We're a small start-up that sells flight time to teams building landing sensors. They've outgrown helicopters and want their boxes on a real rocket, so I need a vertical take-off and landing test vehicle running on liquid oxygen and liquid methane. It should fly, steer and land itself outdoors from a concrete pad. We'll build one a year, and the first has to be in a customer's hands quickly.

It carries 180 kg of sensors. The big boxes are fixed: 45 kg at 380 x 460 x 230 mm, 30 kg at 330 x 370 x 240, 24 kg at 380 x 300 x 230 and a 22 kg lidar at 152 x 381 x 457, all on M6 screws. I want 23.6 kN rated thrust, 70 seconds of powered flight, and enough throttling to hover when nearly empty. It must hold its heading and survive a level touchdown at 1 m/s with full tanks. On board it needs 1.5 kW for an hour at 29.6 V. Dry, with sensors, keep it under 1,400 kg. It has to stand inside a 4.1 m circle and under 3.4 m tall to get through our hangar door, and hang from an ordinary four-leg crane sling. The range insists that a radio command can cut the thrust even if the flight computer is dead, and the pad crew need a way to kill the power.

Aim for $900,000 a vehicle in parts and shop time, without the sensors. Our shop welds, mills, turns, bends and cuts sheet, and prints plastics. Nearby we have foundries, forges, moulders, metal spinners, extruders, gear cutters, platers, heat treaters and furnace brazers, plus the usual valve and fitting stockists.

**Design reasoning**

**What the brief asks of the structure**

- Lift-off: 950 kg of propellant on a 1,090 kg dry budget weighs 2,040 x 9.81 = 20.0 kN, so 23.6 kN gives a thrust-to-weight ratio of 1.18.
- Thrust: wide open on full tanks the engine could reach about 26.4 kN. The load path is sized for that.
- Landing: every foot must absorb energy on the pad.
- One vehicle a year pays for no dies or moulds. The work should be stock sections, plate, bar and bought valves.

**Design decisions**

1. **Four spherical tanks round the engine.** Two tanks of the same total volume would each be about 1.5 m across. Stacked, they take 3 m before the engine is added, which breaks the 3.4 m limit. Side by side, 693 kg of oxygen faces 257 kg of methane, and the balance shifts as they drain. Four 1,200 mm spheres, with like propellants opposite each other, stay balanced. Open gas crossovers hold each pair at one pressure.

2. **Aluminium tanks with an 8 mm wall.** At 24.5 bar the stress is 2.45 x 596 / (2 x 8) = 91 MPa, against about 170 MPa in welds aged after welding. A cylinder of that radius would need twice the wall. Stainless at the same margin needs about 6.6 mm and adds some 545 kg over four tanks, which breaks the mass limit. All eight hemispheres are alike and share one set of spinning tools.

3. **Blowdown feed.** Turbopumps are a development programme of their own, and a regulated helium supply adds a bottle and regulators. Here helium in the tanks pushes the liquid out. Each tank holds 0.87 m³ and is filled to 120 mm under its equator, so the gas expands 1.54 times. The price is falling thrust: I estimate 14 to 18 kN at burnout, when the vehicle weighs about 12 kN. Oxygen and methane leave in equal volumes, so their pressures fall together.

4. **One gimballed engine.** Four fixed engines would steer by thrust difference, but need four chambers and four sets of throttles. One engine on a steel cross between two aluminium yokes swings ±6° both ways.
   - Bearings: two 20 mm pins per axis share 26.4 kN, so each 22 mm bush sees 13,200 / (20 x 22) = 30 MPa.
   - Torque available: 1.5 N m on a 5 mm ball screw at 90% gives 1.7 kN, and 670 N m at the 395 mm arm.
   - Torque needed: pin friction takes about 26,400 x 0.15 x 0.01 = 40 N m, and a 5 mm thrust offset 132 N m. The rest is for acceleration and hose stiffness.
   - Travel: 6° on one axis needs about 42 mm, and up to 44 with both axes tilted; the actuator has 45 each way.

5. **Roll jets on the methane tanks.** A single engine cannot control heading. Four fixed 45 N jets sit 1,680 mm from the axis, and an opposed pair gives 2 x 45 x 1.68 = 151 N m.

6. **One servo for both throttles.** Two DN32 ball valves carry equal 70-tooth wheels in mesh, driven by an 18-tooth pinion. The servo's 12 N m becomes 12 x 70 / 18 = 47 N m. I rate it at 40 to allow for losses, against an estimated 28 for both valves. The methane port is 20 mm high where the oxygen port is 32, which holds the mixture at part throttle. Two separate drives would cost more and could disagree.

7. **Separate cut-off valves.** Each propellant has a valve that a spring shuts. Its 25 N m actuator is held open through two relays in series, one worked by the flight computer and one by a radio receiver of its own. Either can stop the engine. A button on the frame trips both power buses and opens a contactor in the power lead between the 45 and 24 kg boxes.

8. **A cooled copper wall inside a steel shell.** Bare stainless would not last a 70 s burn. Three tenths of the methane rises through 120 channels in a copper liner and leaves as a film on the wall. The stainless shell carries pressure, thrust and steering. The liner is parted at the 124 mm throat so that it can enter from both ends.

9. **Welded box frame.** Four 50 x 100 x 6 beams meet over the engine. A 40 x 40 x 5 knee braces each to its column; if the knees took everything, each would carry 26.4 / 4 / cos 38° = 8.4 kN, or 12 MPa. Beams, columns and knees are 6061 aluminium.

10. **Legs that crush once.** Springs would throw the vehicle back up, and oil dampers cost more. A honeycomb pad in each post gives 90 mm at 10.9 kN, so four absorb 3.9 kJ. Braces are bolted to the leg nodes, so no weld softens them where a drifting foot bends them most.

11. **Deck and balance.** Avionics and batteries fill the middle of the deck, so the 45 and 24 kg boxes stack on an outrigger about 1.07 m out (74 kg m). Twenty steel weights, 54 kg in all, sit 1.3 m out on the opposite boom (71 kg m). They cost mass, but can be changed for each customer.

**Making it**

- Frame, legs, boom: mostly 6061 tube and plate, sawn or laser-cut and TIG-welded; the sliding feet are stainless. Forks and top nodes are milled.
- Tanks: spun hemispheres, turned bosses, laser-cut baffles. Each tank is welded, then aged whole.
- Engine: a shell turned from 304 stainless and welded; injector and dome turned, drilled and brazed together; turned copper liners with milled channels, furnace-brazed in.
- Gimbal cross and gears: 42CrMo4, milled or hobbed, nickel-plated.
- Feed lines: bent stainless tube, orbital-welded.
- Cases: folded 5052 sheet.
- Bought: valves, actuator motors, screws and bearings, servo, rod ends, batteries, and electronics other than the valve driver card.

**Cables and hoses**

Braided hoses loop to the injector near the pivot, where they move least. Moving cables are clipped to the thrust beams. The harness drops through grommets in the deck and runs down columns and struts.

**Assembly and service**

1. Weld the frame.
2. Build valves and gears on their shelf, hang it under a thrust beam, and weld on the lines.
3. Hang the engine on its gimbal; fit and shim the actuators.
4. Pin on the legs.
5. Bring the tanks in from outside, bolt them to their seats and tighten the feed unions.
6. Fit caps, top stays, tank valves and roll jets.
7. Bolt on deck, boom and equipment, then finish the harness.

Feed unions let a tank come off without cutting pipe. Three-piece valves open for new seats. Crushed pads leave with the foot, once the post's shields are off and the foot's pin is driven out.

**Check against the brief**

- 180 kg of sensors: met. The present boxes weigh 128 kg and have their mounts. The other 52 kg would have no place without three fields of tapped M6 holes, 100 mm apart, in the deck. They lie round the axis, 0.76, 0.65 and 0.64 m out: with 20, 21 and 11 kg on them they cancel to 0.5 kg m, where one boom weight makes 2.7 x 1.3 = 3.5, so the boom needs no extra steel. Filling the allowance on my heavier mass estimate gives 23,600 / (2,187 x 9.81) = 1.10 at lift-off, which is thin. The propellant load has to be settled on the weighed vehicle before release.
- Dry mass under 1,400 kg: met. The budget is 1,090 kg; my estimate stands at 1,185, or 1,237 with full sensors.
- 23.6 kN, and hovering nearly empty: to be tested.
- 70 s: to be tested. At about 11 kg/s, 950 kg lasts 86 s at full thrust.
- 4.1 m circle: met, 3.67 m over the feet.
- 3.4 m height: met, 3.04 m to the tallest antenna.
- 1 m/s touchdown, full: met for a level landing, about 1.3 m/s. Of the pads' 3.9 kJ the sinking weight takes 2,187 x 9.81 x 0.09 = 1.9 kJ, which leaves 2.0 for the speed. One foot first is not covered; the load on a single leg is still to be calculated.
- 1.5 kW for an hour: met. Eight packs hold 8 x 29.6 x 30 = 7.1 kWh.
- Heading: to be tested.
- Steering and landing itself outdoors: not shown. The flight software and the wind it can take must be worked out, then proved in flight.
- Radio stop and power kill: both are provided, but the kill doesn't reach inside the 45 kg box. Both are to be tested before every flight. Tripping the two buses alone would leave the 24 kg box running, as the 45 kg one feeds it from cells of its own; the contactor in the lead between them opens on a third contact of the same button. The 45 kg box itself is fixed and stays live, which a sign at the button says. There the power kill is missed and stays open: the buyer must say whether its cells can have an outside switch, and that answer isn't in yet.
- Four-leg sling: met for the dry vehicle, with four M20 eyes. At up to 45° two alone carry 2 x 860 = 1,720 kg (DIN 580), against 1,237.
- $900,000: not costed. Stock sections, one set of spinning tools, blowdown feed, bought valves and the shared throttle servo serve it, but parts and shop hours need pricing before release.
- First vehicle quickly: not shown. It needs a dated plan with suppliers' lead times and the engine firings.

The main risk is the engine wall. If the methane film is poor, low thrust leaves the copper no margin, so a strapped-down firing must prove the film before any flight.

design.py (build123d, millimetres) builds the pieces and their assembly, and ends with product, the parts list, where each made piece names the folder of its shop programs. Its other words: bodies: what moves as one, the first standing still; joins: how the copies of a body hold; joints: a tree, each at 0 in the pose drawn; stops: copies that meet at the end of a range; loops: pins that close a linkage; couples: gears, screws, belts and cables; cables: drawn only; order: each copy with the way it comes from, and how far; show: about six seconds of the product at work; carries: the load of its use; yearly: how many are made in a year; spec: the ratings, loads, sizes and flows of such a product; drives: what moves each axis; tools: tool points with their payload; balances: it walks, flies, swims or balances. Part 1 of 5:

FILE: design.py
"""Vertical test bed lander: four tanks round one gimballed oxygen and methane engine."""
from math import acos, asin, atan2, cos, degrees, hypot, pi, radians, sin, sqrt, tan

from build123d import *


UP = (Align.CENTER, Align.CENTER, Align.MIN)
DOWN = (Align.CENTER, Align.CENTER, Align.MAX)
CUT = Mode.SUBTRACT
CLEARANCE = {3: 3.4, 5: 5.5, 6: 6.6, 8: 9, 10: 11, 16: 16.5}
CAP_HEADS = {3: (5.5, 2.5), 5: (8.5, 4), 6: (10, 5), 8: (13, 6), 10: (16, 8), 16: (24, 14)}  # ISO 4762: head, key
VENT_D = 6  # lets the air out of a tube that is welded shut

# Frame. A leg's own x points outward along its diagonal, a tank's own x outward through its centre.
CORNER, FRAME_TOP = 700, 665
NODE, NODE_WALL = 120, 6
BEAM_W, BEAM_H, BEAM_WALL, BEAM_AT = 80, 120, 5, 710
BEAM_L, BEAM_Z = 2 * CORNER - NODE, FRAME_TOP - BEAM_H / 2
FRAME_OUT, FRAME_IN = BEAM_AT + BEAM_W / 2, BEAM_AT - BEAM_W / 2
SEAT_T, SPACER_T, SEAT_PCD = 12, 8, 80
COLUMN_W, COLUMN_WALL = 60, 5
DECK_Z, DECK_T = 2110, 10
DECK_TOP = DECK_Z + DECK_T
TOP_AT, TOP_BEAM, TOP_WALL = 502, 50, 4
TOP_BLOCK, TOP_FLANGE, TOP_TIP, TOP_FLANGE_T = 90, 72, 105, 12
TOP_BEAM_L, STAY_Z = 2 * TOP_AT - TOP_BLOCK, DECK_Z - TOP_BEAM
COLUMN_L = STAY_Z - TOP_FLANGE_T - FRAME_TOP
STAY_HOLE, DECK_HOLE = (75, -75), (-28, -28)  # on a top node
THRUST_Z, THRUST_PLATE_T = 1100, 20
THRUST_W, THRUST_H, THRUST_WALL, THRUST_L = 50, 100, 6, FRAME_IN - NODE / 2
THRUST_MID = THRUST_Z + THRUST_PLATE_T + BEAM_H / 2
CLIP_AT, CLIP_REACH, CLIP_BORE, CLIP_T = 370, 16, 10, 2  # where the moving cables are gripped on the thrust beams
KNEE, KNEE_WALL, KNEE_AT, KNEE_ANGLE = 40, 5, 150, 38
KNEE_L = (FRAME_IN - KNEE_AT) / sin(radians(KNEE_ANGLE))
PANEL_T, PANEL_Z, FILL_Z = 6, 970, 745
PANEL_PORTS, PANEL_PLUGS, FILL_PORT = [(70, 0), (125, 0)], [(55, 60 + 32 * k) for k in range(3)], (95, 0)
DUMP_AT, DUMP_Z, DUMP_PLATE = (420, 630), 570, 60  # bleeds and line reliefs blow straight down, inside the side beams
DUMP_H, DUMP_BRANCH = 44, (30, 0, 24)
OPTICS_AT, OPTICS_D, OPTICS_H, OPTICS_PCD = (875, -155), 203, 254, 250  # the Doppler lidar's head, outside the far beam
OPTICS_PLATE, OPTICS_PLATE_T, OPTICS_WINDOW, OPTICS_CANT = 220, 10, 170, 22.5
STOP_AT, STOP_D, ARMING_AT = (115, 0), 22, (58, 0)  # on the far column's panel
SIGN, SIGN_AT = (116, 22), (78, 35)  # over the stop button; says that the hazard power unit stays live
WRAP_T, COLUMN_WRAP_H = 6, 260

# Legs
FOOT_AT, FOOT_D, FOOT_T, LEAN = 1718, 230, 6, 10
POST, POST_WALL, POST_R, POST_BOTTOM, POST_TOP = 114.3, 6.35, 8, 105, 400  # square tube 4 1/2 x 1/4 inch
POST_AT = FOOT_AT - POST_TOP * tan(radians(LEAN))
POST_FROM, POST_TO = POST_BOTTOM / cos(radians(LEAN)), POST_TOP / cos(radians(LEAN))
STEM, STEM_WALL, STEM_R, STEM_TO, STEM_CAP_T = 100, 3, 6, 250, 4  # stock tube, 0.8 clear of the post all round
FOOT_PIN_D, FOOT_PIN_L, FOOT_PIN_Z, FOOT_SLOT = 10, 110, 200, 13  # the pin lies under the shields, clear of the boot
CRUSH = 90  # a pad gives at 10.9 kN; four take 3.9 kJ, which stops the fuelled vehicle from 1.3 m/s
STEM_FROM = FOOT_T / cos(radians(LEAN))
BOOT_T, BOOT_FROM, BOOT_H, SEAM_GAP = 6, 20, 152, 1
SHIELD_W, SHIELD_H, SHIELD_T, SHIELD_Z, SHIELD_SCREW_Z, SHIELD_PITCH = 94, 210, 2.5, 282, 372, 44
SENSOR_Z, SENSOR_PITCH, SENSOR_FLANGE = 265, 150, 4.5
LENS_CANT = 15
LEG_BASE_T, LEG_BASE, LEG_NODE_H, CUTTER_R = 30, 124, 76, 11
FORK_W, FORK_GAP, FORK_BACK, FORK_ROOT, FORK_REACH, FORK_FROM = 71, 50.4, 25, 18, 136, 12  # a leg node's fork round a brace
EYE_BORE, EYE_BALL, EYE_W, EYE_D, EYE_REACH, BALL_D = 16, 21, 15, 42, 66, 28.5  # ISO 12240-4 rod end
JAM_AT, JAM_T = 36, 8
LINK_END = JAM_AT + JAM_T
CLEVIS_W, CLEVIS_H, CLEVIS_GAP, CLEVIS_BACK, CLEVIS_SLOT = 51, 50, 21.1, 40, 19
STRUT_TOP, STRUT_FOOT = Vector(FRAME_OUT + CLEVIS_BACK, 0, 1915), Vector(POST_AT, 0, 455)
BRACE_TOP, BRACE_FOOT = Vector(FRAME_OUT + CLEVIS_BACK, 575, BEAM_Z), Vector(1585, 65, 430)
BRACE_ANGLE = degrees(atan2(BRACE_TOP.Y - BRACE_FOOT.Y, BRACE_FOOT.X - BRACE_TOP.X))
STRUT_D, STRUT_WALL, PLUG_CONE, PLUG_SPIGOT, PLUG_NOSE = 76, 4, 45, 15, 36
BRACE, BRACE_WALL, BRACE_END_T, BRACE_SHORT = 50, 6, 10, 34
BRACE_BOLT_D, BRACE_BOLT_PITCH, BRACE_BOLTS_AT = 10, (22, 70), 85  # bolted, so that no weld softens it where a drifting foot bends it
TONGUE_T, TONGUE_R, TONGUE_REACH, TONGUE_GAP = 20, 18, 34, 20.4
LEG_CABLE_D, LEG_CABLE_AT, TIES_AT = 6, 41.2, (250, 690, 1130, 1570)
STRUT_SPAN, BRACE_SPAN = (STRUT_FOOT - STRUT_TOP).length, (BRACE_FOOT - BRACE_TOP).length
BRACE_SLOPE = degrees(asin((BRACE_TOP.Z - BRACE_FOOT.Z) / BRACE_SPAN))
STRUT_L = STRUT_SPAN - 2 * (LINK_END + PLUG_CONE)
BRACE_L = BRACE_SPAN - TONGUE_REACH - BRACE_END_T - BRACE_SHORT

# Tanks
TANK_AT, TANK_Z, TANK_R, TANK_WALL = CORNER * sqrt(2), 1355, 600, 8  # 91 MPa at 24.5 bar, against 170 in the aged welds
WELD_ROOT, WELD_BEVEL, BACKING_W, BACKING_T = 2, 30, 30, 3  # the girth weld's groove and the ring behind it
TANK_IN, TANK_ZONES = TANK_R - TANK_WALL, 18
BOSS_D, BOSS_TOP, BOSS_BORE, CAP_PCD = 120, 2000, 50, 90
BOSS_FLANGE, BOSS_FILLET = 200, 12  # butt-welded right through the shell, and no more stressed there than the plain wall
BOSS_IN = sqrt(TANK_IN ** 2 - BOSS_FLANGE ** 2 / 4)
SUMP_Z, FEED_Z, WELL_D = FRAME_TOP + SEAT_T + SPACER_T, 715, 40
SUMP_H, BOSS_H = TANK_Z - BOSS_IN - SUMP_Z, BOSS_TOP - TANK_Z - BOSS_IN
GASKET_T, SEAL_T, CAP_BORE, PORT_Z, PORT_D = 1, 1.5, 30, 28, 20
PORT_FACE, FLAT_L = 57, 50  # flats for the fittings to seal on
UNION_THREAD, UNION_L, SWIVEL_FROM = 24, 32, 18  # 37 degree flare
STALK_SEAT, STALK_D, STALK_THREAD_L, TOMMY_D, TOMMY_Z = 30, 44, 22, 10, 25  # an oxygen cap's blind boss and the stalk's foot
CAP_H, STAY_T, STAY_W = STAY_Z - BOSS_TOP - GASKET_T, 6, 26
STAY_PAD = 54  # room for holes that are marked from the nodes, wherever within 15 the tank's top has come to stand
# The tanks blow down. Oxygen and methane are loaded to one level, 120 under the equator, and drawn in equal volumes, so that their
# pressures fall together; as they sink, a ring or the vanes always lie close under the surface.
BAFFLE_T, BAFFLE_W, BAFFLE_DEPTHS = 2, 100, (160, 270, 380)
VANE_TOP, VANE_FROM, VANE_STEP, VANE_TO, VANE_NOTCH, VORTEX_D = 440, 65, 220, 440, 50, 300
BLANKET_T, BLANKET_RIM, BLANKET_TOP, COLLAR_BEND = 15, 6, 615, 17
FOIL_R = TANK_R + BLANKET_T
TAPE_T, TAPE_W, TAPE_ARC, TAPES, GIRTH_W, GIRTH_ARC = 0.5, 16, 162, 8, 24, 334
STREAMER_L, JET_WRAP_W, JET_WRAP_ARC, SUMP_WRAP_W, SUMP_WRAP_ARC = 88, 250, 50, 52, 134
LUG_T, LUG_W, LUG_OUT = 10, 220, 716
GUARD_T, GUARD_FROM, GUARD_W, GUARD_H = 4, 610, 55, 130
JET_AT, JET_SHIFT, JET_BLOCK, JET_AXIS = 690, 20, (44, 70, 40), 17
JET_SCREWS, JET_PORTS = [(-16, 26), (16, 26)], [(0, -21), (0, 5)]
# A jet burns 14 g/s of oxygen with 14.5 of methane, at about 1,150 K. The methane runs back round the nozzle's liner and turns in over
# its lip, where it meets the oxygen at the spark; what the core doesn't burn goes on along the wall as a film.
JET_METERING, JET_PORT_DEPTHS, JET_MOUTH_DEPTH, JET_FLATS = (0.65, 0.85), (14, 12), 19, 27
JET_BORE, LINER_D, LINER_L, JACKET_D, JACKET_DEPTH, ELECTRODE_L = 10, 13, 52, 14, 52, 22
JET_OUTSIDE = [(10, -14), (10, -4.5), (8.5, -4.5), (8.5, -1.5), (10, -1.5), (10, 0), (15, 0), (15, 8), (12, 11), (12, 60)]
JET_LINER = [(LINER_D / 2, -LINER_L), (LINER_D / 2, JET_OUTSIDE[0][1])]
JET_INSIDE = [(JET_BORE / 2, -LINER_L), (JET_BORE / 2, 46), (3, 47.2), (3, 52), (5, 60)]  # 45 N at 13 bar

# Engine, from the nozzle exit up. The engine bay's x points at the far leg.
# It burns 2.7 parts of oxygen to one of methane, and is throttled to its rated 23.6 kN while the tanks could give more.
# Three tenths of the methane enter a manifold at the exit, rise through the channels of a copper liner, and leave them under the
# injector's skirt as a film on the wall. The steel shell closes the channels and carries the loads.
EXIT_Z, EXIT_D, THROAT_Z, WAIST_D, NOZZLE_H = 330, 196, 131, 135, 320
CHAMBER_D, CHAMBER_L = 180, 136
SHELL_WALLS, CHANNEL_DEPTHS, HOT_WALLS = (8, 2, 4), (1.5, 2, 3), (2.5, 1.5, 1)  # at the exit, the throat of 124 and the chamber
SHELL_BORE = CHAMBER_D - 2 * SHELL_WALLS[2]
CHAMBER_BORE = SHELL_BORE - 2 * (CHANNEL_DEPTHS[2] + HOT_WALLS[2])
THROAT_BLEND, SHOULDER_Z = 80, 210
WALL_BLENDS, CHANNEL_BLENDS = (THROAT_BLEND, 20), (70, 10)  # at throat and shoulder
CHANNELS, CHANNEL_W, CHANNEL_SETS, RUN_OUT_R = 120, 2, 12, 4  # the walls of each set of channels are parallel
MANIFOLD_FROM, MANIFOLD_TO, MANIFOLD_FLAT, MANIFOLD_WALL = 6, 24, 3, 2.5
PILOT_D, SPIGOT_H = 176, 3  # the chamber's spigot and the flange's pilot are alike
BRAZE_GAP, LINER_CHAMFER, BARRIER_T = 0.05, 1, 0.3  # the barrier is sprayed zirconia on the liner's gas side
HEAD_D, HEAD_PCD, HEAD_BOLTS, FLANGE_T, NECK_L, INJECTOR_H, DOME_T = 240, 212, 12, 20, 14, 60, 20
C_RING_D, C_RING_W, C_RING_H, PILOT_H = 184, 3, 2.5, 5  # the seal's recess in the injector, and the flange's pilot
FLANGE_Z = EXIT_Z + NOZZLE_H + CHAMBER_L + NECK_L
INJECTOR_Z = FLANGE_Z + FLANGE_T
DOME_TOP = INJECTOR_Z + INJECTOR_H + DOME_T
SKIRT_H, GALLERY_DEPTH, OXYGEN_R, METHANE_GALLERY = 26, 14, 62, (73, 93)  # oxygen inside, methane in a ring outside
# The oxygen lies right behind the middle of the face, and a seventh of it cools the face on its way through rings of fine holes.
FACE_R, FACE_T, SHOWER_D, SHOWER_PITCH, SHOWER_RINGS = 47, 6, 0.85, 9, 5
MOAT_R, MOAT_W, MOAT_DEPTH, MOAT_VENT_D = 67.5, 3, 2, 3  # lets a leak of either brazed land out to the air
VEE_R, VEE_W, VEE_SLOPE = 62.5, 19, 30  # groove in the injector's face, where the jets meet
VEE_DEPTH = VEE_W / 2 * tan(radians(VEE_SLOPE))
# Oxygen, methane and wall film: count, size, radius of the mouth, slant, first angle
ORIFICES = [(30, 3.8, VEE_R - 6, 20, 0), (30, 2.3, VEE_R + 6, -40, 0), (60, 0.55, 80, 0, 3)]
RELIEF_D, RELIEF_DEPTH = 2.5, 16  # the film holes are opened from the gallery, to be short enough to drill
INLETS, INLET_WIDTHS, INLET_TAIL = [(0, -50), (0, 83)], (24, 20), 20  # slots as long as the main lines' bore
FILM_ANGLE, FILM_TUBE, FILM_BEND, FILM_TAIL = 30, 16, 18, 14  # the hose from the methane gallery to the manifold
FILM_METERING, FILM_INLET_Z = 9, 16  # the dome's port sets the liner's share of the methane
IGNITER_D, IGNITER_ANGLE, TAP_ANGLE, SKIRT_FACE = 14, 180, 300, 119
COLLAR_T, COLLAR_D, LUG_AT, LUG_D = 12, 220, 135, 48

# Gimbal
PIVOT_Z, GIMBAL_RANGE = 1000, 6
YOKE_GAP, YOKE_EAR, YOKE_W, YOKE_BASE, YOKE_R = 72, 22, 60, 20, 12
YOKE_H, YOKE_L, YOKE_SCREWS = PIVOT_Z - DOME_TOP, YOKE_GAP + 2 * YOKE_EAR, (30, 38)
YOKE_TAP_DEPTH = 16.5  # blind, as the oxygen lies under them
CROSS, CROSS_H, PIN_D, PIN_L, BUSH_D, BUSH_FLANGE = 67.8, 44, 20, 30, 24, 2
PIN_SEAT, PIN_THREAD, PIN_THREAD_L = 3.5, 16, 22  # each shoulder sits in an H7 seat in the cross, which takes the thrust off its thread
PIN_FROM = CROSS / 2 - PIN_SEAT

# Gimbal actuator, along its own z from the rear pin
ACT_AT = FRAME_IN - CLEVIS_BACK
ACT_BALL, ACT_GAP = 27, 27.1  # wide ball, for the swing across the pin
SHIM_T = 1  # picked in steps of 0.1, to suit the gap that the welds leave between the engine's collars
COLLAR_GAP = ACT_GAP + 2 * SHIM_T
ACT_SPAN, STROKE, LEAD = ACT_AT - LUG_AT, 45, 5
CASE_D, CASE_PCD, CASE_FROM, CASE_TO, ACT_FLANGE = 80, 70, 80, 197, 10
STATOR_D, STATOR_BORE, ROTOR_D, HUB_D, MOTOR_FROM, MOTOR_L = 60, 34, 33, 26, 115, 50
JOURNAL_D, BEARING_D, BEARING_FROM, BEARING_L = 12, 37, 176, 24
ABUTMENT_BORE, ABUTMENT_T, NIP, THRUST_COLLAR = 27, 2, 0.04, (20, 4)  # abutments for 7301 bearings; shimmed so that the barrel nips them
SCREW_D, SCREW_FROM, SCREW_TO, HUB_FROM, KEY_FROM, KEY_L, KEY_W = 16, 100, 345, 112, 125, 25, 4
NUT_D, NUT_FROM, NUT_THREAD, NUT_NOSE = 28, 250, 26, 12
ROD_D, ROD_FROM, ROD_BORE, ROD_BORE_TO, GUIDE_Z, GUIDE_D, GUIDE_SLOT = 32, 285, 18, 400, 310, 6, 10.2
BARREL_D, BARREL_BORE, BARREL_TO, ROD_BUSH_D, ROD_BUSH_L, WIPER_L = 46, 34, 400, 36, 30, 4
SPIGOT_L, GLAND_Z, SLEEVE_L = 4, 100, 140

# Feed lines, valves and throttle drive
LAGGING_D, LAGGING_L = 50, 400
LINE_D, LINE_WALL, LINE_BEND, LINE_TILT = 30, 2, 80, 6
LINE_BORE, LINE_TURN, TEE, ELBOW_R, RETURN_BEND, RETURN_TAIL = LINE_D - 2 * LINE_WALL, 560, 45, 38, 65, 55
MAIN_D, MAIN_WALL = 35, 1.5  # from each tee, where two tanks' lines meet, through the DN32 valves to the injector
MAIN_BORE = MAIN_D - 2 * MAIN_WALL
ADAPTOR_THREAD, ADAPTOR_L, OUTLET_THREAD, NIPPLE_L = 27, 170, 42, 44  # the union is ISO 8434-1 size 30S: a 24 degree cone, M42 x 2
LINE_FROM = TANK_AT - PORT_FACE - SEAL_T - ADAPTOR_L - NIPPLE_L
MODULE, PINION_TEETH, WHEEL_TEETH, GEAR_W, BACKLASH = 2, 18, 70, 16, 0.06
THROTTLE_X, THROTTLE_Y, GEAR_CENTRES = 410, MODULE * WHEEL_TEETH / 2, MODULE * (PINION_TEETH + WHEEL_TEETH) / 2
VALVE_L, VALVE_BALL, BONNET, VALVE_TAP = 140, 54, 205, (50, 0, 36)
VALVE_PCD, VALVE_PILOT, VALVE_FLANGE_T, SQUARE, STEM_TOP = 50, 35, 8, 11, 49  # ISO 5211 F05 flange, pilot and square
METHANE_PORT = 20  # five eighths as high as the oxygen throttle's port and as wide, which holds the mixture at every opening
CUTOFF_Y = THROTTLE_Y + 2 * RETURN_BEND
CUTOFF_X, TEE_AT = CUTOFF_Y + ELBOW_R + VALVE_L / 2, CUTOFF_Y * sqrt(2)
LINE_OFFSET, TEE_RISE = TEE_AT / cos(radians(LINE_TILT)), TEE_AT * tan(radians(LINE_TILT))
VALVE_Z = FEED_Z + TEE_RISE + TEE + ELBOW_R
SHELF_Z, SHELF_T, SHELF_HALF = VALVE_Z + BONNET, 20, [(268, 242), (348, 242), (388, 156), (536, 156), (580, 30)]
SHELF_WINDOWS = [((430, 0), (190, 44)), ((304, 100), (32, 100)), ((304, -100), (32, 100)), ((484, 82), (56, 80))]
HANGERS_AT, HANGER_T, HANGER_SCREWS = (300, 560), 30, (0, 26)
HANGER_H = THRUST_MID - THRUST_H / 2 - SHELF_Z - SHELF_T
WHEEL_HUB, WHEEL_JOURNAL, WHEEL_BOSS, SET_SCREW_Z = 30, 18, 14, 23
WHEEL_Z = SHELF_T + BUSH_FLANGE + 0.1  # of the gears' undersides, over the shelf's
GEAR_COVER_AT, GEAR_COVER, GEAR_COVER_SCREWS = (430, 0), (204, 304, 47), (176, 276)
SERVO_PILOT, SERVO_SCREWS, SERVO_SHAFT, SERVO_Z = 32, 48, 12, WHEEL_Z + GEAR_W / 2

# Side boom
BOOM_Y, BOOM_Z, BOOM_D, BOOM_WALL = -760, 2000, 160, 4
BOOM_BACK, BOOM_ROOT, BOOM_END, BOOM_PLATE_T = -620, -835, -1385, 10
BOOM_CHEEK_T, BOOM_WEB_T, BOOM_W, BOOM_BOTTOM, BOOM_SCREWS = 8, 12, 180, 1845, (150, 110)
TUBE_FLANGE, TUBE_FLANGE_T, TUBE_SCREW_PITCH = 220, 6, 95
BOOM_SEAT = BOOM_PLATE_T + TUBE_FLANGE_T
BOOM_L, BOOM_BOX_L = BOOM_ROOT - BOOM_SEAT - BOOM_END, BOOM_BACK - BOOM_ROOT
ROOT_W, ROOT_BOTTOM, END_W, END_H, END_R = 320, 1800, 260, 270, 50
PAD_D, PAD_T, PAD_L, EDGE_PAD_L = 90, 42, 125, 264
COVER_T, COVER_SCREWS, COVER_VENTS_PCD = 6, (190, 200), 70
ARM_Z, ARM_FLANGE, ARM_FLANGE_X, ARM_BOLTS = 1995, (130, 180, 12), -687, (96, 148)  # carries the boom from the near column
ARM_L = -(BOOM_Y + BOOM_W / 2 + ARM_FLANGE[2]) * sqrt(2) - FRAME_OUT
BOOM_STAY_AT, BOOM_STAY_W, BOOM_STAY_T, BOOM_STAY_R = (690, 1700), 40, 5, 8  # where it lies on the near column's side
BOOM_STAY_BENDS, BOOM_STAY_PADS, BOOM_STAY_RISE, BOOM_STAY_BOLT = (8, 37), (70, 48), 170, 28
TRIM_D, TRIM_T, TRIMS, TRIM_ROD_L = 150, 20, 20, 470  # these balance the outrigger, so that the thrust meets the centre of mass
PULLER_PITCH = 100  # two M8 rods draw a weight out of the boom

# Deck and what stands on it: centre, size and screw pattern
DECK_OUTLINE = [(-700, -670), (-832, -670), (-832, -850), (-620, -850), (-560, -700), (620, -700), (620, 230), (700, 305),
                (1130, 305), (1130, 690), (1210, 690), (1210, 815), (620, 815), (560, 640), (-600, 640), (-700, 540)]
DECK_WINDOWS = [((-300, -370), (200, 130)), ((330, -370), (160, 130)), ((-400, 280), (130, 220)), ((380, 340), (150, 150))]
DECK_WAYS, WAY_D = [(-130, -130), (150, -140), (150, 125)], 50  # harness holes under the avionics
# Tapped holes 100 apart for the customer's smaller boxes; 20, 21 and 11 kg on the three fields balance
SENSOR_FIELDS = [((435, -620), (300, 100)), ((435, -620), (100, 100)), ((-585, 285), (100, 300)), ((-585, 285), (100, 100)),
                 ((350, 540), (100, 100))]
OUTRIGGER_Y, OUTRIGGER_TO, RIB_H = 481, 1070, 70  # an arm on the far column carries the deck's tongue on two ribs
RIBS_AT, RIB_T, RIB_TIP, RIB_SPAN, RIB_SCREWS = (760, 1050), 12, 24, (308, 812), (318, 802)
FOOT_FLANGE, LOCK_WASHER_T, SMALL_LOCK_T, SPRING_WASHER_T = 8, 2.5, 1.8, 2.5
UNITS = {
    "Lidar electronics": ([(-500, -125)], (330, 370, 240), (354, 300)),
    "Doppler lidar": ([(456, -15)], (152, 381, 457), (100, 405)),
    "Hazard power unit": ([(905, 560)], (380, 460, 230), (404, 400)),
    "Inertial navigator": ([(30, -350)], (250, 180, 140), (274, 140)),
    "Termination receiver": ([(-170, -650), (170, -650)], (100, 60, 85), (124, 0)),
    "Telemetry radio": ([(-325, -630)], (130, 70, 35), (0, 94)),
    "Flight computer": ([(-140, 20)], (160, 170, 150), (120, 194)),
    "Servo drive": ([(20, -120), (20, -40), (20, 40)], (70, 60, 110), (94, 0)),
    "Bus contactor": ([(7, 118), (72, 118)], (50, 36, 40), (0, 60)),
    "Cutoff relay": ([(-54, -140), (-84, -140)], (26, 48, 40), (0, 62)),
    "Fuse box": ([(-140, 148)], (120, 36, 110), (136, 0)),
    "Sensor contactor": ([(1170, 745)], (50, 36, 40), (0, 60)),
}
COMPUTER_AT, COMPUTER, COMPUTER_SCREWS = (895, 620), (380, 300, 230), (300, 324)
FIBRE_AT, FIBRE, FIBRE_SCREWS = (830, 385), (140, 90, 240), (164, 0)
STACK_Z, TELEMETRY_AT, CAMERA_POST_AT = DECK_TOP + UNITS["Hazard power unit"][1][2], (90, 0), (-534, -640)
STUB_AT, STUB_H, STUB_THREAD_L = (-816, -835), 150, 9
CASE_L, CASE_W, SHEET_T, SHEET_R, TIE_RODS, GROMMET_D = 500, 360, 2, 2, (440, 300), 36
SPACER_D, SPACER_WALL = 12, 2.5  # the tie rods clamp through these tubes
AVIONICS_AT, AVIONICS_H, LID = (-10, -10), 312, (520, 380, 22)
HATCH, WAY_SLOT = (400, 270), 26  # the plugs are reached from above, and a cover lifts off its harness
AVIONICS_WAYS = [(-1, -170, 60), (-1, -110, 60), (-1, 190, 60), (1, 5, 95), (1, 5, 232)]  # in the front or the back wall, x and height
BATTERY_AT, TIER_H, BATTERY_WAYS = (-5, 400), 135, [(-1, 0, 95)]
PACK, PACK_PITCH, NEST_T, CUSHION_T, SQUEEZED_T = (170, 120, 125), (250, 140), 20, 6, 4
POLE_Y, POLE_Z, POLE_L = 30, 91, 8
CARD_AT, CARD, CARD_T, CARD_R, CARD_SCREWS, STANDOFF_H = (160, -10), (100, 160), 1.6, 3, (90, 150), 10  # 3U size
CARD_SOCKETS = {"supply": (-25, 68), "bus": (25, 72), "jets": (40, 38), "engine": (40, -37.5), "arming": (5, -50),
                "valves": (-8, -50)}
MAST_AT, MAST_POST, MAST_POST_WALL, MAST_POST_L = (292, -30), (70, 100), 3, 450
MAST_FOOT, MAST_SCREWS, MAST_D, MAST_WALL, MAST_L = (80, 170), (0, 140), 40, 3, 174
BRIDGE, BRIDGE_Z = 60, 420  # steadies the Doppler lidar's tall chassis from the mast's post
BRIDGE_TO = UNITS["Doppler lidar"][0][0][0] - UNITS["Doppler lidar"][1][0] / 2 - MAST_AT[0]
STUD_D, STUD_PITCH, STUD_L, STUD_COLLAR, STUD_SPIGOT = 15.875, 25.4 / 11, 20, 6, 12  # the 5/8-11 UNC of survey antennas
DISC_D, DISC_T, DISC_Z, WHIP_THREAD, COAX_AT, COAX_HOLE = 320, 3, 2392, 10, -45, 12
STALK_H = DISC_Z - STAY_Z - STALK_SEAT
STALK_COLLAR = [(STALK_D / 2, 128), (31, 130), (31, 148), (STALK_D / 2, 168)]
STALK = [(10, -STALK_THREAD_L), (10, -3), (8.5, -3), (8.5, 0), (STALK_D / 2, 0), *STALK_COLLAR, (STALK_D / 2, STALK_H - 14),
         (34, STALK_H - 12), (34, STALK_H)]


# Sketches and features that several pieces share

def polar(radius, angle):
    return radius * cos(radians(angle)), radius * sin(radians(angle))


def bolt_circle(pcd, count=4, first=45):
    return [polar(pcd / 2, first + 360 * k / count) for k in range(count)]


def pattern(pitch, at=(0, 0)):
    """The corners of a rectangle of screws; a pitch of 0 gives two."""
    return [(at[0] + x, at[1] + y) for x in sorted({-pitch[0] / 2, pitch[0] / 2}) for y in sorted({-pitch[1] / 2, pitch[1] / 2})]


def aim(at, along, x=None):
    """The place whose z points along a direction."""
    return Location(Plane(origin=at, x_dir=x, z_dir=along))


def half_section(points):
    """A turned piece's half section through (radius, z) points."""
    return Plane.XZ * Face(Wire.make_polygon(points))


def rod(*steps, bore=0):
    """A round body through (diameter, from z, to z) steps."""
    with BuildPart() as piece:
        outside = [point for d, low, high in steps for point in ((d / 2, low), (d / 2, high))]
        revolve(half_section([(bore / 2, steps[0][1]), *outside, (bore / 2, steps[-1][2])]), Axis.Z)
    return piece.part


def plate(width, depth, thickness, radius=0, holes=()):
    """A rectangular plate on z = 0, with (diameter, places) holes."""
    with BuildPart() as piece:
        with BuildSketch():
            RectangleRounded(width, depth, radius) if radius else Rectangle(width, depth)
            for d, places in holes:
                with Locations(*places):
                    Circle(d / 2, mode=CUT)
        extrude(amount=thickness)
    return piece.part


def disc(diameter, thickness, holes=()):
    """A round plate on z = 0, with (diameter, places) holes."""
    with BuildPart() as piece:
        with BuildSketch():
            Circle(diameter / 2)
            for d, places in holes:
                with Locations(*places):
                    Circle(d / 2, mode=CUT)
        extrude(amount=thickness)
    return piece.part


def box_tube(width, depth, wall, start, end, mitres=(0, 0), radius=0, vent=False):
    """A length of box section along z; a mitre slopes its end along x, and the vent is in the -x wall."""
    with BuildPart() as piece:
        with BuildSketch(Plane.XY.offset(start - width)):
            RectangleRounded(width, depth, radius) if radius else Rectangle(width, depth)
            inside = width - 2 * wall, depth - 2 * wall
            RectangleRounded(*inside, radius - wall, mode=CUT) if radius else Rectangle(*inside, mode=CUT)
        extrude(amount=end - start + 2 * width)
        for z, mitre, keep in zip((start, end), mitres, (Keep.TOP, Keep.BOTTOM)):
            split(bisect_by=Plane((0, 0, z), z_dir=(-tan(radians(mitre)), 0, 1)), keep=keep)
        if vent:
            with Locations(aim((0, 0, (start + end) / 2), (-1, 0, 0))):
                Cylinder(VENT_D / 2, width, align=UP, mode=CUT)
    return piece.part


def meridian(radius, inner, rim):
    """A quarter circle from a radius near the pole down to a height over the equator, as a chain of arcs."""
    top, bottom = acos(inner / radius), asin(rim / radius)
    points = [polar(radius, degrees(top + (bottom - top) * k / (2 * TANK_ZONES))) for k in range(2 * TANK_ZONES + 1)]
    return [Edge.make_three_point_arc(*points[k:k + 3]) for k in range(0, 2 * TANK_ZONES, 2)], points[0], points[-1]


def gear_outline(teeth):
    """Involute teeth of 20 degrees, one of them on +x."""
    pitch = MODULE * teeth / 2
    base, tip, root = pitch * cos(radians(20)), pitch + MODULE, pitch - 1.25 * MODULE

    def involute(radius):
        return tan(acos(base / radius)) - acos(base / radius)

    def half_tooth(radius):
        return degrees((pi * MODULE / 2 - BACKLASH) / (2 * pitch) + involute(pitch) - involute(max(radius, base)))

    edges, foot = [], max(base, root)
    for k in range(teeth):
        middle = 360 * k / teeth
        for side in (-1, 1):
            flank = [polar(r, middle + side * half_tooth(r)) for r in (foot, (foot + tip) / 2, tip)]
            edges.append(Edge.make_three_point_arc(*flank))
            if root < base:
                edges.append(Edge.make_line(polar(root, middle + side * half_tooth(root)), flank[0]))
        edges.append(Edge.make_three_point_arc(*(polar(tip, middle + side * half_tooth(tip)) for side in (-1, 0, 1))))
        gap = (middle + half_tooth(root), middle + 180 / teeth, middle + 360 / teeth - half_tooth(root))
        edges.append(Edge.make_three_point_arc(*(polar(root, angle) for angle in gap)))
    return Face(Wire(edges))


# Frame

def make_lower_beam():
    return box_tube(BEAM_H, BEAM_W, BEAM_WALL, -BEAM_L / 2, BEAM_L / 2, vent=True)


def make_frame_node():
    return box_tube(NODE, NODE, NODE_WALL, 0, BEAM_H)


def make_seat_plate():
    return plate(NODE, NODE, SEAT_T, holes=[(CLEARANCE[10], bolt_circle(SEAT_PCD, first=0)), (WELL_D, [(0, 0)])])


def make_node_cap():
    return plate(NODE, NODE, NODE_WALL, holes=[(VENT_D, [(0, 0)])])


def make_seat_spacer():
    return disc(BOSS_D, SPACER_T, [(CLEARANCE[10], bolt_circle(SEAT_PCD))])


def make_column():
    return box_tube(BEAM_W, COLUMN_W, COLUMN_WALL, 0, COLUMN_L, vent=True)


def make_thrust_beam():
    with BuildPart() as piece:
        add(box_tube(THRUST_H, THRUST_W, THRUST_WALL, 0, THRUST_L, vent=True))
        with Locations(aim((0, 0, CLIP_AT - NODE / 2), (0, 1, 0))):
            Cylinder(5 / 2, THRUST_W, mode=CUT)
    return piece.part


def make_thrust_plate():
    return plate(NODE, NODE, THRUST_PLATE_T, holes=[(8, pattern(YOKE_SCREWS[::-1]))])


def make_knee():
    return box_tube(KNEE, KNEE, KNEE_WALL, 0, KNEE_L, (KNEE_ANGLE, KNEE_ANGLE - 90), vent=True)


def make_top_node():
    with BuildPart() as piece:
        with BuildSketch() as flange:
            Polygon((TOP_FLANGE, TOP_FLANGE), (-TOP_TIP, TOP_TIP), (-TOP_FLANGE, -TOP_FLANGE), (TOP_TIP, -TOP_TIP), align=None)
            fillet(flange.vertices(), 20)
        extrude(amount=-TOP_FLANGE_T)
        Box(TOP_BLOCK, TOP_BLOCK, TOP_BEAM, align=UP)
        with Locations((0, 0, TOP_BEAM)):
            Hole(20 / 2)  # lifting eye
            with Locations(DECK_HOLE):
                Hole(8 / 2, 22)
        with Locations(STAY_HOLE, STAY_HOLE[::-1]):
            Hole(8 / 2)
    return piece.part


def make_top_beam():
    return box_tube(TOP_BEAM, TOP_BEAM, TOP_WALL, -TOP_BEAM_L / 2, TOP_BEAM_L / 2, vent=True)


def quarters(x, y):
    """A point and its three copies round the vehicle's axis."""
    return [(x, y), (-y, x), (-x, -y), (y, -x)]


DECK_SCREWS = quarters(TOP_AT + DECK_HOLE[0], TOP_AT + DECK_HOLE[1])
BOOM_HOLES = pattern(BOOM_SCREWS, ((BOOM_BACK + BOOM_ROOT) / 2, BOOM_Y))
RIB_HOLES = [(x, y) for x in RIBS_AT for y in RIB_SCREWS]
UNIT_HOLES = {name: [hole for at in places for hole in pattern(screws, at)] for name, (places, _, screws) in UNITS.items()}
CARD_POSTS = pattern(CARD_SCREWS) + pattern((CARD_SCREWS[0], 0))
MAST_HOLES, CARD_HOLES = pattern(MAST_SCREWS, MAST_AT), [(CARD_AT[0] + x, CARD_AT[1] + y) for x, y in CARD_POSTS]
AVIONICS_RODS, BATTERY_RODS = pattern(TIE_RODS, AVIONICS_AT), pattern(TIE_RODS, BATTERY_AT)
SENSOR_HOLES = [hole for at, pitch in SENSOR_FIELDS for hole in pattern(pitch, at)]
DECK_TAPS = {3: CARD_HOLES, 6: sum(UNIT_HOLES.values(), MAST_HOLES + AVIONICS_RODS + BATTERY_RODS + SENSOR_HOLES),
             10: [CAMERA_POST_AT, STUB_AT]}


def make_deck():
    with BuildPart() as piece:
        with BuildSketch() as outline:
            Polygon(*DECK_OUTLINE, align=None)
            fillet(outline.vertices(), 15)
            for at, size in DECK_WINDOWS:
                with Locations(at):
                    RectangleRounded(*size, 25, mode=CUT)
            for d, places in [(21, quarters(TOP_AT, TOP_AT)), (CLEARANCE[8], DECK_SCREWS + BOOM_HOLES), (CLEARANCE[6], RIB_HOLES),
                              (WAY_D, DECK_WAYS), *DECK_TAPS.items()]:
                with Locations(*places):
                    Circle(d / 2, mode=CUT)
        extrude(amount=DECK_T)
    return piece.part


def make_outrigger_arm():
    return box_tube(THRUST_W, THRUST_H, THRUST_WALL, OUTRIGGER_Y + COLUMN_W / sqrt(2), OUTRIGGER_TO, (45, 0))


def make_deck_rib():
    """Its x runs across the deck's tongue, and the deck lies on y = 0."""
    near, far = RIB_SPAN
    with BuildPart() as piece:
        with BuildSketch():
            Polygon((far, 0), (near, 0), (near, -RIB_TIP), (OUTRIGGER_Y - THRUST_W / 2, -RIB_H), (OUTRIGGER_Y + THRUST_W / 2, -RIB_H),
                    (far, -RIB_TIP), align=None)
        extrude(amount=RIB_T)
        with Locations(*(aim((x, 0, RIB_T / 2), (0, 1, 0)) for x in RIB_SCREWS)):
            Hole(6 / 2, 16)
    return piece.part


def make_node_wrap():
    return plate(NODE, BEAM_H, WRAP_T, 4)


def make_column_wrap():
    return plate(COLUMN_W + 2 * WRAP_T, COLUMN_WRAP_H, WRAP_T, 4)


def make_umbilical_panel():
    with BuildPart() as piece:
        with BuildSketch() as outline:
            Polygon((-20, -40), (160, -40), (160, 38), (80, 38), (80, 148), (-20, 148), align=None)
            fillet(outline.vertices(), 6)
            with Locations(*PANEL_PORTS):
                Circle(PORT_D / 2, mode=CUT)
            with Locations(*PANEL_PLUGS):
                Circle(16 / 2, mode=CUT)
        extrude(amount=PANEL_T)
    return piece.part


def column_bracket(*holes):
    """A plate that stands out beside a column, with (diameter, place) holes."""
    with BuildPart() as piece:
        with BuildSketch():
            with Locations((60, 0)):
                RectangleRounded(160, 100, 6)
            for d, at in holes:
                with Locations(at):
                    Circle(d / 2, mode=CUT)
        extrude(amount=PANEL_T)
    return piece.part


def make_fill_bracket():
    return column_bracket((PORT_D, FILL_PORT))


def make_safety_panel():
    return column_bracket((STOP_D, STOP_AT), (16, ARMING_AT))


def make_dump_bracket():
    """Its -x edge is welded to a lower beam."""
    reach = FRAME_IN - DUMP_AT[1]
    with BuildPart() as piece:
        with BuildSketch():
            SlotCenterPoint((-reach, 0), (0, 0), DUMP_PLATE)
            split(bisect_by=Plane.YZ.offset(-reach))
            Circle((PORT_D + 0.5) / 2, mode=CUT)
        extrude(amount=PANEL_T)
    return piece.part


def make_optics_bracket():
    """Its -x end is welded on the far beam, and the lidar's three beams pass down through its window."""
    back = OPTICS_AT[0] - BEAM_AT + 20
    with BuildPart() as piece:
        with BuildSketch():
            with Locations((-back, 0)):
                RectangleRounded(back + OPTICS_PLATE / 2, OPTICS_PLATE, 12, align=(Align.MIN, Align.CENTER))
            Circle(OPTICS_WINDOW / 2, mode=CUT)
            with Locations(*bolt_circle(OPTICS_PCD)):
                Circle(6 / 2, mode=CUT)
        extrude(amount=OPTICS_PLATE_T)
    return piece.part


# Legs

def clevis(slant, gap=CLEVIS_GAP):
    """A fork for an eye, reamed for a shoulder screw on y at the origin; the foot is slanted in plan."""
    foot = [((-CLEVIS_BACK - y * sin(radians(slant))) / cos(radians(slant)), y) for y in (CLEVIS_W / 2, -CLEVIS_W / 2)]
    with BuildPart() as piece:
        with BuildSketch() as plan:
            Polygon((CLEVIS_H / 2, -CLEVIS_W / 2), (CLEVIS_H / 2, CLEVIS_W / 2), *foot, align=None)
            fillet(plan.vertices().group_by(Axis.X)[-1], 5)
            SlotCenterPoint((CLEVIS_H, 0), (-CLEVIS_SLOT, 0), gap, mode=CUT)
        extrude(amount=CLEVIS_H / 2, both=True)
        cross_holes(EYE_BORE, CLEVIS_W, Location())
    return piece.part


def cross_holes(diameter, length, *places):
    """Cuts holes along the y of each place."""
    with Locations(*places):
        Cylinder(diameter / 2, length, rotation=(90, 0, 0), mode=CUT)


def make_strut_clevis():
    return clevis(0)


def make_brace_clevis():
    return clevis(BRACE_ANGLE, TONGUE_GAP)


def make_actuator_clevis():
    return clevis(0, ACT_GAP)


def brace_side(side):
    """Turns one brace of a leg into the other."""
    return Rot(0, 0, -side * BRACE_ANGLE) * Rot(90 - 90 * side, 0, 0)


STRUT_FORK = Pos(0, 0, STRUT_FOOT.Z - POST_TOP)
BRACE_LUGS = [Pos(BRACE_FOOT.X - POST_AT, side * BRACE_FOOT.Y) * Rot(0, 0, -side * BRACE_ANGLE) for side in (1, -1)]
FORK_HOLES = [[lug * Pos(0, 0, BRACE_FOOT.Z - POST_TOP) * Rot(0, BRACE_SLOPE, 0) * Pos(-along, 0, up)
               for up, along in pattern(BRACE_BOLT_PITCH, (0, BRACE_BOLTS_AT))] for lug in BRACE_LUGS]
BRACE_HOLES = pattern(BRACE_BOLT_PITCH, (0, BRACE_L + BRACE_SHORT - BRACE_BOLTS_AT))

def make_leg_node():
    """The post is welded under it, the braces are bolted into its two long forks, and the strut stands in the short one."""
    corners = [(BRACE_LUGS[0] * Pos(-FORK_ROOT, side * FORK_W / 2)).position for side in (1, -1)]
    half = [(LEG_BASE / 2, LEG_BASE / 2), *((corner.X, corner.Y) for corner in corners)]
    with BuildPart() as piece:
        with BuildSketch() as base:
            Polygon(*half, *((x, -y) for x, y in reversed(half)), align=None)
        extrude(amount=FORK_FROM)
        with BuildSketch(mode=Mode.PRIVATE) as forks:
            with Locations(*(lug * Pos(FORK_BACK, 0) for lug in BRACE_LUGS)):
                Rectangle(FORK_BACK + FORK_REACH, FORK_W, align=(Align.MAX, Align.CENTER))
            with Locations(*(lug * Pos(-FORK_ROOT, 0) for lug in BRACE_LUGS)):
                RectangleRounded(2 * FORK_REACH, FORK_GAP, CUTTER_R, align=(Align.MAX, Align.CENTER), mode=CUT)
        with BuildSketch(Plane.XY.offset(FORK_FROM)) as web:
            add([base.sketch, forks.sketch])
            fillet([vertex for vertex in web.vertices() if abs(vertex.X - corners[1].X) < 0.01], CUTTER_R)
        extrude(amount=LEG_BASE_T - FORK_FROM)
        with BuildSketch(Plane.XY.offset(LEG_BASE_T)):
            Rectangle(CLEVIS_H, CLEVIS_W)
            Rectangle(CLEVIS_H, CLEVIS_GAP, mode=CUT)
            add(forks.sketch)
        extrude(amount=LEG_NODE_H - LEG_BASE_T)
        cross_holes(EYE_BORE, CLEVIS_W, STRUT_FORK)
        cross_holes(BRACE_BOLT_D, FORK_W + 2, *FORK_HOLES[0], *FORK_HOLES[1])
    return piece.part


def make_strut():
    return rod((STRUT_D, 0, STRUT_L), bore=STRUT_D - 2 * STRUT_WALL)


PLUG_FIT = STRUT_D / 2 - STRUT_WALL - 0.2
PLUG_OUTSIDE = [(PLUG_NOSE / 2, 0), (STRUT_D / 2, PLUG_CONE - 8), (STRUT_D / 2, PLUG_CONE), (PLUG_FIT, PLUG_CONE),
                (PLUG_FIT, PLUG_CONE + PLUG_SPIGOT - 1), (PLUG_FIT - 1, PLUG_CONE + PLUG_SPIGOT)]


def make_strut_plug():
    with BuildPart() as piece:
        revolve(half_section([(0, 0), *PLUG_OUTSIDE, (0, PLUG_CONE + PLUG_SPIGOT)]), Axis.Z)
        Hole(16 / 2)
    return piece.part


def make_brace():
    with BuildPart() as piece:
        add(box_tube(BRACE, BRACE, BRACE_WALL, 0, BRACE_L))
        cross_holes(BRACE_BOLT_D, BRACE, *(Pos(x, 0, z) for x, z in BRACE_HOLES))
    return piece.part


def make_brace_end():
    return plate(BRACE, BRACE, BRACE_END_T)


def make_brace_eye():
    """A solid tongue, which takes the brace's side load into its clevis."""
    with BuildPart() as piece:
        with BuildSketch():
            SlotCenterPoint((0, TONGUE_REACH), (0, 0), 2 * TONGUE_R)
            Rectangle(BRACE, 2 * TONGUE_REACH, mode=Mode.INTERSECT)
            Circle(EYE_BORE / 2, mode=CUT)
        extrude(amount=TONGUE_T)
    return piece.part


SHIELD_SCREWS = pattern((SHIELD_PITCH, 0), (0, SHIELD_SCREW_Z))


def make_post():
    with BuildPart() as piece:
        add(box_tube(POST, POST, POST_WALL, POST_FROM, POST_TO, (-LEAN, -LEAN), POST_R))
        with Locations(aim((0, 0, FOOT_PIN_Z), (0, 1, 0))):
            Cylinder(FOOT_PIN_D / 2, POST, mode=CUT)
        with Locations(*(aim((0, 0, SENSOR_Z + side * SENSOR_PITCH / 2), (1, 0, 0)) for side in (-1, 1))):
            Cylinder(5 / 2, POST, mode=CUT)
        with Locations(*(aim((x, 0, z), (0, 1, 0)) for x, z in SHIELD_SCREWS)):
            Cylinder(5 / 2, POST, mode=CUT)
    return piece.part


def make_foot_stem():
    """Hangs on the post's pin, and slides up past it on a coat of PTFE as the pad crushes."""
    with BuildPart() as piece:
        add(box_tube(STEM, STEM, STEM_WALL, STEM_FROM, STEM_TO, (-LEAN, 0), STEM_R))
        with BuildSketch(Plane.XZ):
            with Locations((0, FOOT_PIN_Z - CRUSH / 2)):
                SlotCenterToCenter(CRUSH, FOOT_SLOT, rotation=90)
        extrude(amount=STEM, both=True, mode=CUT)
    return piece.part


def make_stem_cap():
    return plate(STEM - STEM_WALL, STEM - STEM_WALL, STEM_CAP_T, STEM_WALL, [(VENT_D, [(0, 0)])])


def make_foot_plate():
    return disc(FOOT_D, FOOT_T, [(10, [(0, 0)])])  # drain


def make_foot_boot():
    with BuildPart() as piece:
        with BuildSketch():
            RectangleRounded(POST + 2 * BOOT_T, POST + 2 * BOOT_T, POST_R + BOOT_T)
            RectangleRounded(POST, POST, POST_R, mode=CUT)
            with Locations((-POST / 2, 0)):
                Rectangle(4 * BOOT_T, SEAM_GAP, mode=CUT)
        extrude(amount=BOOT_H)
    return piece.part


def make_post_shield():
    return plate(SHIELD_W, SHIELD_H, SHIELD_T, 4, [(CLEARANCE[5], [(x, z - SHIELD_Z) for x, z in SHIELD_SCREWS])])


# Tanks

RIM_LAND, RIM_RISE = TANK_IN + WELD_ROOT, (TANK_WALL - WELD_ROOT) * tan(radians(WELD_BEVEL))
BACKING_R = sqrt(TANK_IN ** 2 - BACKING_W ** 2 / 4) - 0.05


def groove_lip(side):
    """Where a pole weld's groove opens on the tank's skin: side 1 on the shell, -1 on the boss."""
    root, flank = Vector(BOSS_FLANGE / 2, BOSS_IN + WELD_ROOT), Vector(polar(1, 90 - side * WELD_BEVEL))
    return root + flank * (sqrt(root.dot(flank) ** 2 - root.length ** 2 + TANK_R ** 2) - root.dot(flank))


def make_hemisphere():
    outer, outer_pole, outer_rim = meridian(TANK_R, groove_lip(1).X, RIM_RISE)
    inner, inner_pole, inner_rim = meridian(TANK_IN, BOSS_FLANGE / 2, 0)
    rim = Wire.make_polygon([outer_rim, (RIM_LAND, 0), inner_rim], close=False)
    pole = Wire.make_polygon([inner_pole, (BOSS_FLANGE / 2, BOSS_IN + WELD_ROOT), outer_pole], close=False)
    wall = Wire([*outer, *rim.edges(), *inner, *pole.edges()])
    with BuildPart() as piece:
        revolve(Plane.XZ * Face(wall), Axis.Z, clean=False)
    return piece.part


def make_backing_ring():
    return rod((2 * BACKING_R, -BACKING_W / 2, BACKING_W / 2), bore=2 * (BACKING_R - BACKING_T))


BOSS_R, BOSS_RIM = BOSS_D / 2 - 0.15, BOSS_FLANGE / 2 - 0.15


def boss_outside(height):
    """A round boss or cap, with a lead-in at each end."""
    return [(BOSS_R - 1, 0), (BOSS_R, 1), (BOSS_R, height - 1), (BOSS_R - 1, height)]


def flanged_outside(height):
    """A pole's boss from its face in the tank: the weld's root and flank, the flange along the tank's skin, then the neck."""
    return [(BOSS_RIM, 0), (BOSS_RIM, WELD_ROOT), (groove_lip(-1).X, groove_lip(-1).Y - BOSS_IN),
            (BOSS_R, sqrt(TANK_R ** 2 - BOSS_R ** 2) - BOSS_IN), *boss_outside(height)[2:]]


TOP_BOSS_OUTSIDE, SUMP_OUTSIDE = flanged_outside(BOSS_H), [(r, SUMP_H - z) for r, z in flanged_outside(SUMP_H)]


def blend_neck(piece, outside):
    r, z = outside[3]
    fillet(piece.edges().filter_by(GeomType.CIRCLE).sort_by_distance((r, 0, z))[0], BOSS_FILLET)


def flats(distance, angles, start, length):
    """Cuts flats on a round piece."""
    with Locations(*(Rot(0, 0, angle) * Pos(distance, 0, start) for angle in angles)):
        Box(10, distance, length, align=(Align.MIN, Align.CENTER, Align.MIN), mode=CUT)


def make_sump():
    port_z = FEED_Z - SUMP_Z
    with BuildPart() as piece:
        well = [(WELL_D / 2 + 10, SUMP_H), (WELL_D / 2, SUMP_H - 10), (WELL_D / 2, port_z - 17), (0, port_z - 17)]
        revolve(half_section([(0, 0), *reversed(SUMP_OUTSIDE), *well]), Axis.Z)
        blend_neck(piece, SUMP_OUTSIDE)
        for d, side in ((ADAPTOR_THREAD, -1), (PORT_D, 1)):  # outlet and drain
            with Locations(aim((0, 0, port_z), (side, 0, 0))):
                Cylinder(d / 2, BOSS_D, align=UP, mode=CUT)
        flats(PORT_FACE, (0, 180), 0, FLAT_L)
        with Locations(*bolt_circle(SEAT_PCD)):
            Cylinder(10 / 2, 28, align=UP, mode=CUT)
    return piece.part


def make_top_boss():
    with BuildPart() as piece:
        revolve(half_section([(BOSS_BORE / 2, 0), *TOP_BOSS_OUTSIDE, (BOSS_BORE / 2, BOSS_H)]), Axis.Z)
        blend_neck(piece, TOP_BOSS_OUTSIDE)
        with Locations(*((x, y, BOSS_H) for x, y in bolt_circle(CAP_PCD))):
            Hole(10 / 2, 32)
    return piece.part


def make_cap_gasket():
    return disc(BOSS_D - 4, GASKET_T, [(BOSS_BORE, [(0, 0)]), (CLEARANCE[10], bolt_circle(CAP_PCD))])


def tank_cap(top):
    """A cap with four ports round its side; top is its half section from the rim in to the crown of its bore."""
    with BuildPart() as piece:
        revolve(half_section([(CAP_BORE / 2, 0), *boss_outside(CAP_H), *top, (CAP_BORE / 2, CAP_CROWN)]), Axis.Z)
        with Locations(*(aim((0, 0, PORT_Z), way) for way in ((1, 0, 0), (0, 1, 0)))):
            Cylinder(PORT_D / 2, 2 * BOSS_D, mode=CUT)
        flats(PORT_FACE, range(0, 360, 90), CAP_H - FLAT_L, FLAT_L)
        with Locations(*bolt_circle(CAP_PCD)):
            Hole(CLEARANCE[10] / 2)
    return piece.part


CAP_CROWN, SEAT_TOP = CAP_H - 18, CAP_H + STALK_SEAT


def make_methane_cap():
    return tank_cap([(PORT_D / 2, CAP_H), (PORT_D / 2, CAP_CROWN)])


def make_oxygen_cap():
    """The antenna's stalk screws into a blind boss, so that a knock on it cannot open the tank."""
    return tank_cap([(STALK_D / 2, CAP_H), (STALK_D / 2, SEAT_TOP), (PORT_D / 2, SEAT_TOP), (PORT_D / 2, CAP_H), (0, CAP_H), (0, CAP_CROWN)])


STAY_ENDS = [(TOP_AT + STAY_HOLE[0] - TANK_AT, side * (TOP_AT + STAY_HOLE[1])) for side in (1, -1)]


def make_tank_stay():
    """Holds the tank's top sideways, and flexes as the cold tank shrinks. Its pads are drilled once the tank is bolted on its seat."""
    with BuildPart() as piece:
        with BuildSketch():
            Circle(BOSS_D / 2)
            for x, y in STAY_ENDS:
                with Locations((x / 2, y / 2)):
                    SlotCenterToCenter(hypot(x, y), STAY_W, rotation=degrees(atan2(y, x)))
                with Locations((x, y)):
                    Circle(STAY_PAD / 2)
            for d, places in ((46, [(0, 0)]), (CLEARANCE[10], bolt_circle(CAP_PCD)), (CLEARANCE[8], STAY_ENDS)):
                with Locations(*places):
                    Circle(d / 2, mode=CUT)
        extrude(amount=STAY_T)
    return piece.part


def baffle(depth):
    """A flat ring whose underside meets the shell that far under the equator."""
    outside = 2 * sqrt(TANK_IN ** 2 - depth ** 2) - 0.2
    return disc(outside, BAFFLE_T, [(round(outside - 2 * BAFFLE_W), [(0, 0)])])


def make_baffle_ring():
    return baffle(BAFFLE_DEPTHS[0])


def make_middle_baffle():
    return baffle(BAFFLE_DEPTHS[1])


def make_lower_baffle():
    return baffle(BAFFLE_DEPTHS[2])


def make_slosh_vane():
    """Carries the vortex plate, rises to the lowest ring, and is notched over the sump's weld."""
    with BuildPart() as piece:
        with BuildSketch():
            Circle(TANK_IN - 0.05)
            Polygon((VANE_FROM + VANE_NOTCH, -TANK_R), (VANE_TO, -TANK_R), (VANE_TO, -BAFFLE_DEPTHS[2]), (VANE_STEP, -BAFFLE_DEPTHS[2]),
                    (VORTEX_D / 2 + 10, -VANE_TOP), (VANE_FROM, -VANE_TOP), (VANE_FROM, 20 - BOSS_IN), (VANE_FROM + VANE_NOTCH, 20 - BOSS_IN),
                    align=None, mode=Mode.INTERSECT)
            with Locations((130, -500), (220, -490)):
                Circle(20, mode=CUT)
        extrude(amount=BAFFLE_T)
    return piece.part


def make_vortex_plate():
    return disc(VORTEX_D, BAFFLE_T, [(30, bolt_circle(VORTEX_D / 2, first=0))])


def collared(radius, rim):
    """A layer of the blanket, from a height over the equator to where it has turned up round the boss."""
    bend, centre_r = COLLAR_BEND + TANK_R - radius, BOSS_D / 2 + COLLAR_BEND
    slope = degrees(acos(centre_r / (TANK_R + COLLAR_BEND)))
    centre = Vector(polar(TANK_R + COLLAR_BEND, slope))
    arcs, pole, rim = meridian(radius, polar(radius, slope)[0], rim)
    top = centre - (bend, 0)
    return [*arcs, Edge.make_three_point_arc(pole, centre - polar(bend, slope / 2), top)], rim, top


def make_insulation_blanket():
    """Half of a tank's foil-faced insulation, with a collar round the boss."""
    (outer, outer_rim, outer_top), (inner, inner_rim, inner_top) = (collared(radius, BLANKET_RIM) for radius in (FOIL_R, TANK_R))
    neck = Wire.make_polygon([inner_top, (inner_top.X, BLANKET_TOP), (outer_top.X, BLANKET_TOP), outer_top], close=False)
    with BuildPart() as piece:
        revolve(Plane.XZ * Face(Wire([*outer, Edge.make_line(outer_rim, inner_rim), *inner, *neck.edges()])), Axis.Z, clean=False)
    return piece.part


def tape(radius, width, arc, thickness=TAPE_T):
    """A strip that lies round z, from +x on."""
    with BuildPart() as piece:
        with BuildSketch(Plane.XZ):
            with Locations((radius + thickness / 2, 0)):
                Rectangle(thickness, width)
        revolve(axis=Axis.Z, revolution_arc=arc)
    return piece.part


def make_seam_tape():
    return tape(FOIL_R, TAPE_W, TAPE_ARC)


def make_girth_tape():
    return tape(FOIL_R + TAPE_T, GIRTH_W, GIRTH_ARC)


def make_jet_line_wrap():
    return tape(FOIL_R + 2 * TAPE_T, JET_WRAP_W, JET_WRAP_ARC)


def make_sump_wrap():
    return tape(BOSS_R, SUMP_WRAP_W, SUMP_WRAP_ARC, WRAP_T)


JET_PLACES = [Rot(turn, 0, 0) * Pos(JET_AT, JET_SHIFT, LUG_T / 2) for turn in (0, 180)]


def make_jet_lug():
    with BuildPart() as piece:
        with BuildSketch() as outline:
            Rectangle(LUG_OUT, LUG_W, align=(Align.MIN, Align.CENTER))
            fillet(outline.vertices().group_by(Axis.X)[-1], 20)
            Circle(TANK_R, mode=CUT)
            with Locations(*((JET_AT + x, side * (JET_SHIFT + y)) for x, y in JET_SCREWS for side in (1, -1))):
                Circle(5 / 2, mode=CUT)
        extrude(amount=LUG_T)
    return piece.part


def make_jet_guard():
    return plate(GUARD_W, GUARD_H, GUARD_T, 5)


def make_jet_block():
    """A roll jet's mixing chamber: spark plug behind, a valve for each propellant above, the nozzle in front."""
    width, length, height = JET_BLOCK
    with BuildPart() as piece:
        Box(width, length, height, align=UP)
        with Locations(aim((0, length / 2, JET_AXIS), (0, 1, 0))):
            Hole(PORT_D / 2, JET_MOUTH_DEPTH)
            Hole(JACKET_D / 2, JACKET_DEPTH)
            with Locations((0, 0, -JACKET_DEPTH)):  # the drill's point
                Cone(0, JACKET_D / 2, JACKET_D / 2 * tan(radians(31)), align=DOWN, mode=CUT)
            Hole(JET_BORE / 2)
        for (x, y), depth, metering in zip(JET_PORTS, JET_PORT_DEPTHS, JET_METERING):
            with Locations((x, y, height)):
                Hole(8 / 2, depth)
                Hole(metering / 2, height - JET_AXIS)
        with Locations(*JET_SCREWS):
            Hole(CLEARANCE[5] / 2)
    return piece.part


def make_jet_nozzle():
    with BuildPart() as piece:
        revolve(half_section([*JET_LINER, *JET_OUTSIDE, *reversed(JET_INSIDE)]), Axis.Z)
        flats(JET_FLATS / 2, (0, 180), 0, JET_OUTSIDE[-2][1])
    return piece.part


# Engine

def cone_angle(radius, z, throat_r, blend):
    """The half angle of the cone that runs from a point of the wall into the throat's arc."""
    inward, along = throat_r + blend - radius, abs(z - THROAT_Z)
    return asin(blend / hypot(inward, along)) - atan2(inward, along)


def nozzle_contour(exit_r, throat_r, chamber_r, top=NOZZLE_H, blends=WALL_BLENDS):
    """A cone out to the exit and one in from the chamber, blended at the throat."""
    blend, shoulder = blends
    low, high = ((throat_r + blend * (1 - cos(angle)), THROAT_Z + blend * sin(angle))
                 for angle in (-cone_angle(exit_r, 0, throat_r, blend), cone_angle(chamber_r, SHOULDER_Z, throat_r, blend)))
    with BuildLine() as contour:
        Line((exit_r, 0), low)
        ThreePointArc(low, (throat_r, THROAT_Z), high)
        Polyline(high, (chamber_r, SHOULDER_Z), (chamber_r, top))
        if shoulder:
            fillet(contour.vertices().sort_by(Axis.Y)[-2], shoulder)
    return contour.wire()


def nozzle_wall(inside, outside):
    """The half section between two contours."""
    with BuildSketch(Plane.XZ) as wall:
        with BuildLine():
            add([inside, outside])
            for end in (0, -1):
                Line(*(contour.vertices().sort_by(Axis.Y)[end] for contour in (inside, outside)))
        make_face()
    return wall.sketch


# Radii at exit, throat and chamber
NOZZLE_OUTSIDE = (EXIT_D / 2, WAIST_D / 2, CHAMBER_D / 2)
